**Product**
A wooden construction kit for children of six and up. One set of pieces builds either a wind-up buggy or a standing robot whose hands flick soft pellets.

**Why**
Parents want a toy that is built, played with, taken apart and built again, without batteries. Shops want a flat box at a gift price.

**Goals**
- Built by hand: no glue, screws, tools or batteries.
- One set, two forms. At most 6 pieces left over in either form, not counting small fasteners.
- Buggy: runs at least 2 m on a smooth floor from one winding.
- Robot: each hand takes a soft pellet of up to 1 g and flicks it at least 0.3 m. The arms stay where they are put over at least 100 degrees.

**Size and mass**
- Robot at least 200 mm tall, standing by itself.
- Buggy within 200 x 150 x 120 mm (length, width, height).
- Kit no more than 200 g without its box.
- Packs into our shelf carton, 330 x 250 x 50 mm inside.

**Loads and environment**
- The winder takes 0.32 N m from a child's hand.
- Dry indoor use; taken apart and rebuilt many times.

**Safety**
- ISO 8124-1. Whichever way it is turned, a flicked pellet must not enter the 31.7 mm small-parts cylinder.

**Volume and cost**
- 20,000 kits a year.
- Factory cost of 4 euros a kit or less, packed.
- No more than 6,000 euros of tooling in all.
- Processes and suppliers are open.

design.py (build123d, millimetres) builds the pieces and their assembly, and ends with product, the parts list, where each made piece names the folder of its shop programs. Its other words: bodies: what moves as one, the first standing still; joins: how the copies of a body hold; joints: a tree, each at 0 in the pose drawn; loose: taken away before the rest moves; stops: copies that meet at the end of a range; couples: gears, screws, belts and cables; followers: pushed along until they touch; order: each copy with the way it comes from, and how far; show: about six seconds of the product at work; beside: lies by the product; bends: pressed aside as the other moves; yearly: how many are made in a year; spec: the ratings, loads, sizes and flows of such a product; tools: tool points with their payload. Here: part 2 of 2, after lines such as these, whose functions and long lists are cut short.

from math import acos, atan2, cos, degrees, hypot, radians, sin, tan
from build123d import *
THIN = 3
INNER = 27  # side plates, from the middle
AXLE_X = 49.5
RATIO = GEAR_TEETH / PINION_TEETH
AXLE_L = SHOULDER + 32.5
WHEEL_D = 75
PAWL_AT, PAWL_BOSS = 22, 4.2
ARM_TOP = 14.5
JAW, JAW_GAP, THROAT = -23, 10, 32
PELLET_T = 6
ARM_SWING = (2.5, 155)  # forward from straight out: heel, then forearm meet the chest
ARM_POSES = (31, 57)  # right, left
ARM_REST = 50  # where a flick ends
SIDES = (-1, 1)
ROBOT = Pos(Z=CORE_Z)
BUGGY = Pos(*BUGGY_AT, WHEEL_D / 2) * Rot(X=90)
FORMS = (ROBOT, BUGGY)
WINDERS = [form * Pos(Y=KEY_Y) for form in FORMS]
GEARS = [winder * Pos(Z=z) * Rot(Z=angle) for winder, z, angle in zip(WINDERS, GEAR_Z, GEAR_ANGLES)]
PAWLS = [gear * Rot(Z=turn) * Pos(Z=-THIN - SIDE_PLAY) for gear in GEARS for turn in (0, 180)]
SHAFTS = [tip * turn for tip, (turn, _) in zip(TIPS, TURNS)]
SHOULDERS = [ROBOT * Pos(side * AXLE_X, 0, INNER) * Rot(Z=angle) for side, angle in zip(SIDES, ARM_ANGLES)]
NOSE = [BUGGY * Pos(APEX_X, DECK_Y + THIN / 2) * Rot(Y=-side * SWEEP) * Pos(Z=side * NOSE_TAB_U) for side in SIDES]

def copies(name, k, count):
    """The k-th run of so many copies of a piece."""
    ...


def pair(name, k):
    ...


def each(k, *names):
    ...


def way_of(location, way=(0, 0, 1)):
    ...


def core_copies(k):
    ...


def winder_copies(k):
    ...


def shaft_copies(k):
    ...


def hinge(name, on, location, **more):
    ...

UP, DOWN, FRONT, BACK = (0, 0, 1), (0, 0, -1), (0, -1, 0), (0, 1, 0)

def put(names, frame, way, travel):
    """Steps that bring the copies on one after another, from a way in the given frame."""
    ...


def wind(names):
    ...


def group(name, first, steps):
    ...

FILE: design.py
def core_steps(k, before_gear, after_gear):
    form, (top_journal, low_journal), (gear_journal, guard_journal) = FORMS[k - 1], pair("Key journal", k), pair("Gear journal", k)
    winder = (put(each(k, "Cross key"), form, (FRONT, BACK)[k - 1], 20)
              + put(each(k, "Collar", "Washer") + [top_journal] + each(k, "Key side", "Cheek", "Short cheek"), form, DOWN, 110))
    freewheel = (put(pair("Stud", k), form, UP, 15) + put(pair("Pawl", k) + each(k, "Ratchet"), form, DOWN, 12)
                 + wind(each(k, "Pawl band")) + put(each(k, "Guard"), form, DOWN, 8))
    return (put(pair("Wall", k), form, UP, 15) + wind(pair("Gear side band", k))
            + group(f"winder {k}", f"Winder key-{k}", winder) + put([f"@winder {k}"], form, UP, 100) + wind(pair("Key side band", k))
            + group(f"freewheel {k}", f"Large gear-{k}", freewheel)
            + put([low_journal, *before_gear, f"Gear spacer-{k}", gear_journal, f"@freewheel {k}", guard_journal, *after_gear], form, DOWN, 35)
            + wind(each(k, "Key band") + pair("Motor band", k)) + put(each(k, "Chest plate"), form, FRONT, 15) + wind(pair("Chest band", k)))


def cross_steps(k):
    return put(each(k, "Plain strip"), SHAFTS[k - 1], UP, AXLE_L + 5)


def leg_steps(k):
    first, *packing = copies("Packing plate", k, 3)
    above = each(k, "Grille half") + [first] + each(k, "Pinion", "Thick disc") + packing + each(k, "Journal")
    below = pair("Foam spacer", k)[::-1] + pair("Wheel", k)[::-1]
    return (group(f"leg {k}", f"Hooked strip-{k}", cross_steps(k) + put(above, ROBOT, UP, 40) + put(below, ROBOT, DOWN, 45))
            + put([f"@leg {k}"], ROBOT, DOWN, 40) + put(each(k, "Hub plate"), ROBOT, UP, 10) + wind(each(k, "Axle band")))


def axle_steps(k):
    *packing, last = copies("Packing plate", k, 3)
    far = each(2 * k - 1, "Journal") + packing + each(k, "Pinion") + each(2 * k - 1, "Foam spacer", "Wheel", "Hub plate")
    near = each(2 * k, "Journal") + [last] + each(2 * k, "Foam spacer", "Wheel", "Hub plate")
    return (group(f"axle {k}", f"Hooked strip-{k}", cross_steps(k)) + put([f"@axle {k}"], BUGGY, UP, 105)
            + put(far, BUGGY, DOWN, 45) + put(near, BUGGY, UP, 40) + wind(pair("Axle band", k - 1)))


def arm_steps(k, side):
    return ([{"put": each(k, "Arm"), "path": [[0, 0, -ARM_TOP - 1], way_of(SHOULDERS[k - 1], (60, 0, 0))]}]
            + wind(each(1, f"{side} flick band")) + put(each(k + 2, "Journal", "Hub plate"), ROBOT, UP, 15) + wind(each(1, f"{side} shoulder band")))


def made(name, material, finish):
    return {"folder": name.lower().replace(" ", "_"), "material": material, "finish": finish}


# Each band is named by its length lying flat and its section at rest; it is drawn stretched, with an even section
ORANGE, YELLOW, PINK, GREY = "#f47c3c", "#e0a818", "#ee4f68", "#9fb0b0"
BANDS = {**dict.fromkeys(("Key side band", "Gear side band", "Chest band", "Prop band", "Deck band", "Nose band"), ("20 x 2 x 1.5", ORANGE)),
         **{f"{side} {kind} band": ("20 x 1.5 x 1.5", ORANGE) for side in ("Right", "Left") for kind in ("shoulder", "tail")},
         **dict.fromkeys(("Right flick band", "Left flick band"), ("57 x 2 x 1.5", ORANGE)),
         "Pawl band": ("57 x 2 x 1", ORANGE), "Motor band": ("63 x 2 x 1.5", PINK),
         **dict.fromkeys(("Key band", "Axle band"), ("12 x 1.5 x 1.5", GREY))}
BOARD = ("Gear side", "Key side", "Wall", "Chest plate", "Deck", "Winder key", "Cheek", "Short cheek", "Cross key", "Key journal", "Washer",
         "Large gear", "Ratchet", "Pawl", "Guard", "Hooked strip", "Plain strip", "Journal", "Hub plate", "Arm", "Grille half", "Mask", "Seat back")
CHARRED = ("Pinion", "Thick disc", "Gear spacer", "Thick washer", "Gear journal", "Collar")
FORM_JOINTS = (("robot", "head", "waist gear"), ("buggy", "winder", "drive gear"))
SHAFT_JOINTS = ("right leg", "left leg", "rear axle", "front axle")
RUN_PER_DEGREE = RATIO * radians(1) * WHEEL_D / 2  # 725 mm for a turn of the gear
RUN = 2300  # on one winding
ARM_RANGES = ([swing - ARM_POSES[0] for swing in ARM_SWING], [ARM_POSES[1] - swing for swing in reversed(ARM_SWING)])

# There is no electric motor, board or cable. A full winding is 1.75 turns and takes 230 N mm at the end. The rubber lies fast on the
# drum, 48 mm a turn, so the rest of each band is stretched 3.5-fold, half of what breaks it; that would take three turns and five
# times the torque. After friction the gear gets 0.34 J: 95 N mm at first and 25 half way, or 0.7 and 0.2 N at the wheels against
# 0.11 N of drag. That is 1.3 m under power, then 1 m of coasting. The robot stands on its wheels' faces, so its head is turned by hand.
# An arm drawn back to the chest has 50 N mm from its flick band and throws a pellet 0.4 m. The band's torque falls under the
# shoulder's friction, about 35 N mm, at 30 degrees and is gone at 65, so the arm stays wherever it is set from 30 to 155 degrees.
product = {
    "name": "A wooden kit for a robot or a wind-up buggy",
    "yearly": 20000,
    "pieces": {
        **{name: made(name, "MDF", "MDF") for name in BOARD},
        **{name: made(name, "MDF", "#3a2c25") for name in CHARRED},
        "Packing plate": made("Packing plate", "MDF", "#6b3f2c"),
        **{name: made(name, "foam", "#3465b4 foam") for name in ("Wheel", "Foam spacer", "Pellet")},
        "Stud": made("Stud", "acetal (POM)", f"{YELLOW} plastic"),
        **{name: {"bought": f"natural rubber band {size} ({name.lower()})", "material": "rubber NR", "finish": f"{colour} rubber"}
           for name, (size, colour) in BANDS.items()},
    },
    "bodies": {
        "robot": core_copies(1) + each(1, "Prop band", "Right shoulder band", "Left shoulder band", "Right flick band", "Left flick band"),
        "head": winder_copies(1) + each(1, "Mask", "Seat back"),
        **{SHAFT_JOINTS[k - 1]: shaft_copies(k) + each(k, "Grille half", "Thick disc", "Journal", "Hub plate", "Axle band") for k in (1, 2)},
        "right arm": ["Arm-1", "Journal-3", "Hub plate-3"],
        "left arm": ["Arm-2", "Journal-4", "Hub plate-4"],
        "buggy": core_copies(2) + pair("Arm", 2) + pair("Hub plate", 5) + pair("Grille half", 2) + pair("Deck band", 1)
        + each(2, "Mask", "Seat back") + each(1, "Nose band", "Left tail band", "Right tail band"),
        "winder": winder_copies(2),
        **{SHAFT_JOINTS[k - 1]: shaft_copies(k) + pair("Journal", k) + pair("Hub plate", k) + pair("Axle band", k - 1) for k in (3, 4)},
        **{gear: each(k, "Large gear", "Guard", "Pawl band") + pair("Stud", k) for k, (_, _, gear) in enumerate(FORM_JOINTS, 1)},
        **{f"pawl {n}": each(n, "Pawl") for n in range(1, 5)},
    },
    "joins": [
        *[[copy, f"Hooked strip-{k}", "press"] for k in range(1, 5) for copy in pair("Wheel", k) + pair("Foam spacer", k)],
        ["Seat back-1", "Mask-1", "snap"], ["Seat back-2", "Deck-2", "snap"],  # the barbs spring through two plates and catch behind the second
        *[[stud, f"Guard-{k}", "snap"] for k in (1, 2) for stud in pair("Stud", k)],
    ],
    "joints": [
        hinge("right arm", "robot", SHOULDERS[0], range=ARM_RANGES[0], holds_by=["Right shoulder band-1", "Arm-1"]),
        hinge("left arm", "robot", SHOULDERS[1], range=ARM_RANGES[1], holds_by=["Left shoulder band-1", "Arm-2"]),
        # The buggy is not joined to the robot: it rolls free on the floor
        {"name": "buggy", "type": "slide", "on": "robot", "moves": "buggy", "at": list(BUGGY.position), "axis": [1, 0, 0],
         "range": [-200, RUN], "loose": True},
        # The key turns freely but for its motor bands, which end the winding; it is given no range
        *[hinge(name, form, place) for (form, *names), winder, gear in zip(FORM_JOINTS, WINDERS, GEARS) for name, place in zip(names, (winder, gear))],
        *[hinge(SHAFT_JOINTS[n], FORM_JOINTS[n // 2][0], FORMS[n // 2] * Pos(SIDES[n % 2] * AXLE_X, 0, -INNER)) for n in range(4)],
        # A tooth lifts a pawl by 11 degrees; only its band keeps it from opening further
        *[hinge(f"pawl {n + 1}", FORM_JOINTS[n // 2][2], PAWLS[n] * Pos(PAWL_AT, 0, THIN), range=[-1, 14]) for n in range(4)],
    ],
    # At the heel the flick band lies between, and cushions the last 4 degrees
    "stops": [{"joint": joint, "at": end, "between": [arm, "Chest plate-1"]}
              for joint, arm, ends in zip(("right arm", "left arm"), pair("Arm", 1), ARM_RANGES) for end in ends],
    "couples": [{"follows": SHAFT_JOINTS[n], "drive": FORM_JOINTS[n // 2][2], "ratio": -RATIO, "between": [f"Pinion-{n + 1}", f"Large gear-{n // 2 + 1}"]}
                for n in range(4)],
    "followers": [{"joint": f"pawl {n + 1}", "between": [f"Pawl-{n + 1}", f"Ratchet-{n // 2 + 1}"], "toward": -1} for n in range(4)],
    # These bands are wound up or stretched by the piece, rather than pressed aside
    "bends": [*[[band_name, drum] for k in (1, 2) for band_name in pair("Motor band", k) for drum in each(k, "Winder key", "Cheek", "Short cheek")],
              *[[f"Pawl band-{k}", pawl] for k in (1, 2) for pawl in pair("Pawl", k)],
              *[[f"{side} {kind} band-1", arm] for side, arm in zip(("Right", "Left"), pair("Arm", 1)) for kind in ("shoulder", "flick")]],
    "tools": [{"on": arm, "at": list((place * Pos(THROAT + PELLET_T / 2, 0, JAW - JAW_GAP / 2)).position), "payload_kg": 0.001} for arm, place in zip(pair("Arm", 1), SHOULDERS)],
    "beside": pair("Pellet", 1),
    "order": [
        {"put": ["Gear side-1"]}, *core_steps(1, ["Thick washer-1"], []),
        *arm_steps(1, "Right"), *arm_steps(2, "Left"), *leg_steps(1), *leg_steps(2),
        *put(["Deck-1"], ROBOT, BACK, 15), *wind(["Prop band-1"]),
        *put(["Mask-1"], ROBOT, FRONT, 20), *put(["Seat back-1"], ROBOT, BACK, 20),
        *group("buggy", "Gear side-2", [
            *core_steps(2, [], ["Thick washer-2"]), *axle_steps(3), *axle_steps(4),
            *group("deck", "Deck-2", put(pair("Arm", 2), BUGGY, FRONT, 20) + put(pair("Hub plate", 5), BUGGY, BACK, 15)
                   + wind(each(1, "Left tail band", "Right tail band"))),
            *put(["@deck"], BUGGY, BACK, 80), *wind(pair("Deck band", 1)), *put(each(2, "Mask", "Seat back"), BUGGY, BACK, 30),
            *put(["Grille half-3"], NOSE[0], (1, 0, 0), 15), *put(["Grille half-4"], NOSE[1], (1, 0, 0), 15), *wind(["Nose band-1"])]),
        *put(["@buggy"] + pair("Pellet", 1), ROBOT, UP, 20),
    ],
    "show": [
        {"move": {"buggy": -90 * RUN_PER_DEGREE, "drive gear": -90, "winder": -90,
                  "right arm": ARM_RANGES[0][0], "left arm": ARM_RANGES[1][1]}, "seconds": 1.2},
        {"move": {"right arm": ARM_REST - ARM_POSES[0], "left arm": ARM_POSES[1] - ARM_REST}, "seconds": 0.3},
        {"move": {"winder": -180, "head": -180}, "seconds": 1.5},
        {"move": {"winder": 0, "drive gear": 90, "buggy": 90 * RUN_PER_DEGREE, "head": 0, "waist gear": 180}, "seconds": 2},
        {"move": {"drive gear": 135, "buggy": 135 * RUN_PER_DEGREE, "right arm": 0}, "seconds": 1},
    ],
    "spec": {"grams": 2 * 150,
             "loads": [{"joint": "winder", "newton_metres": 0.32}]},
}
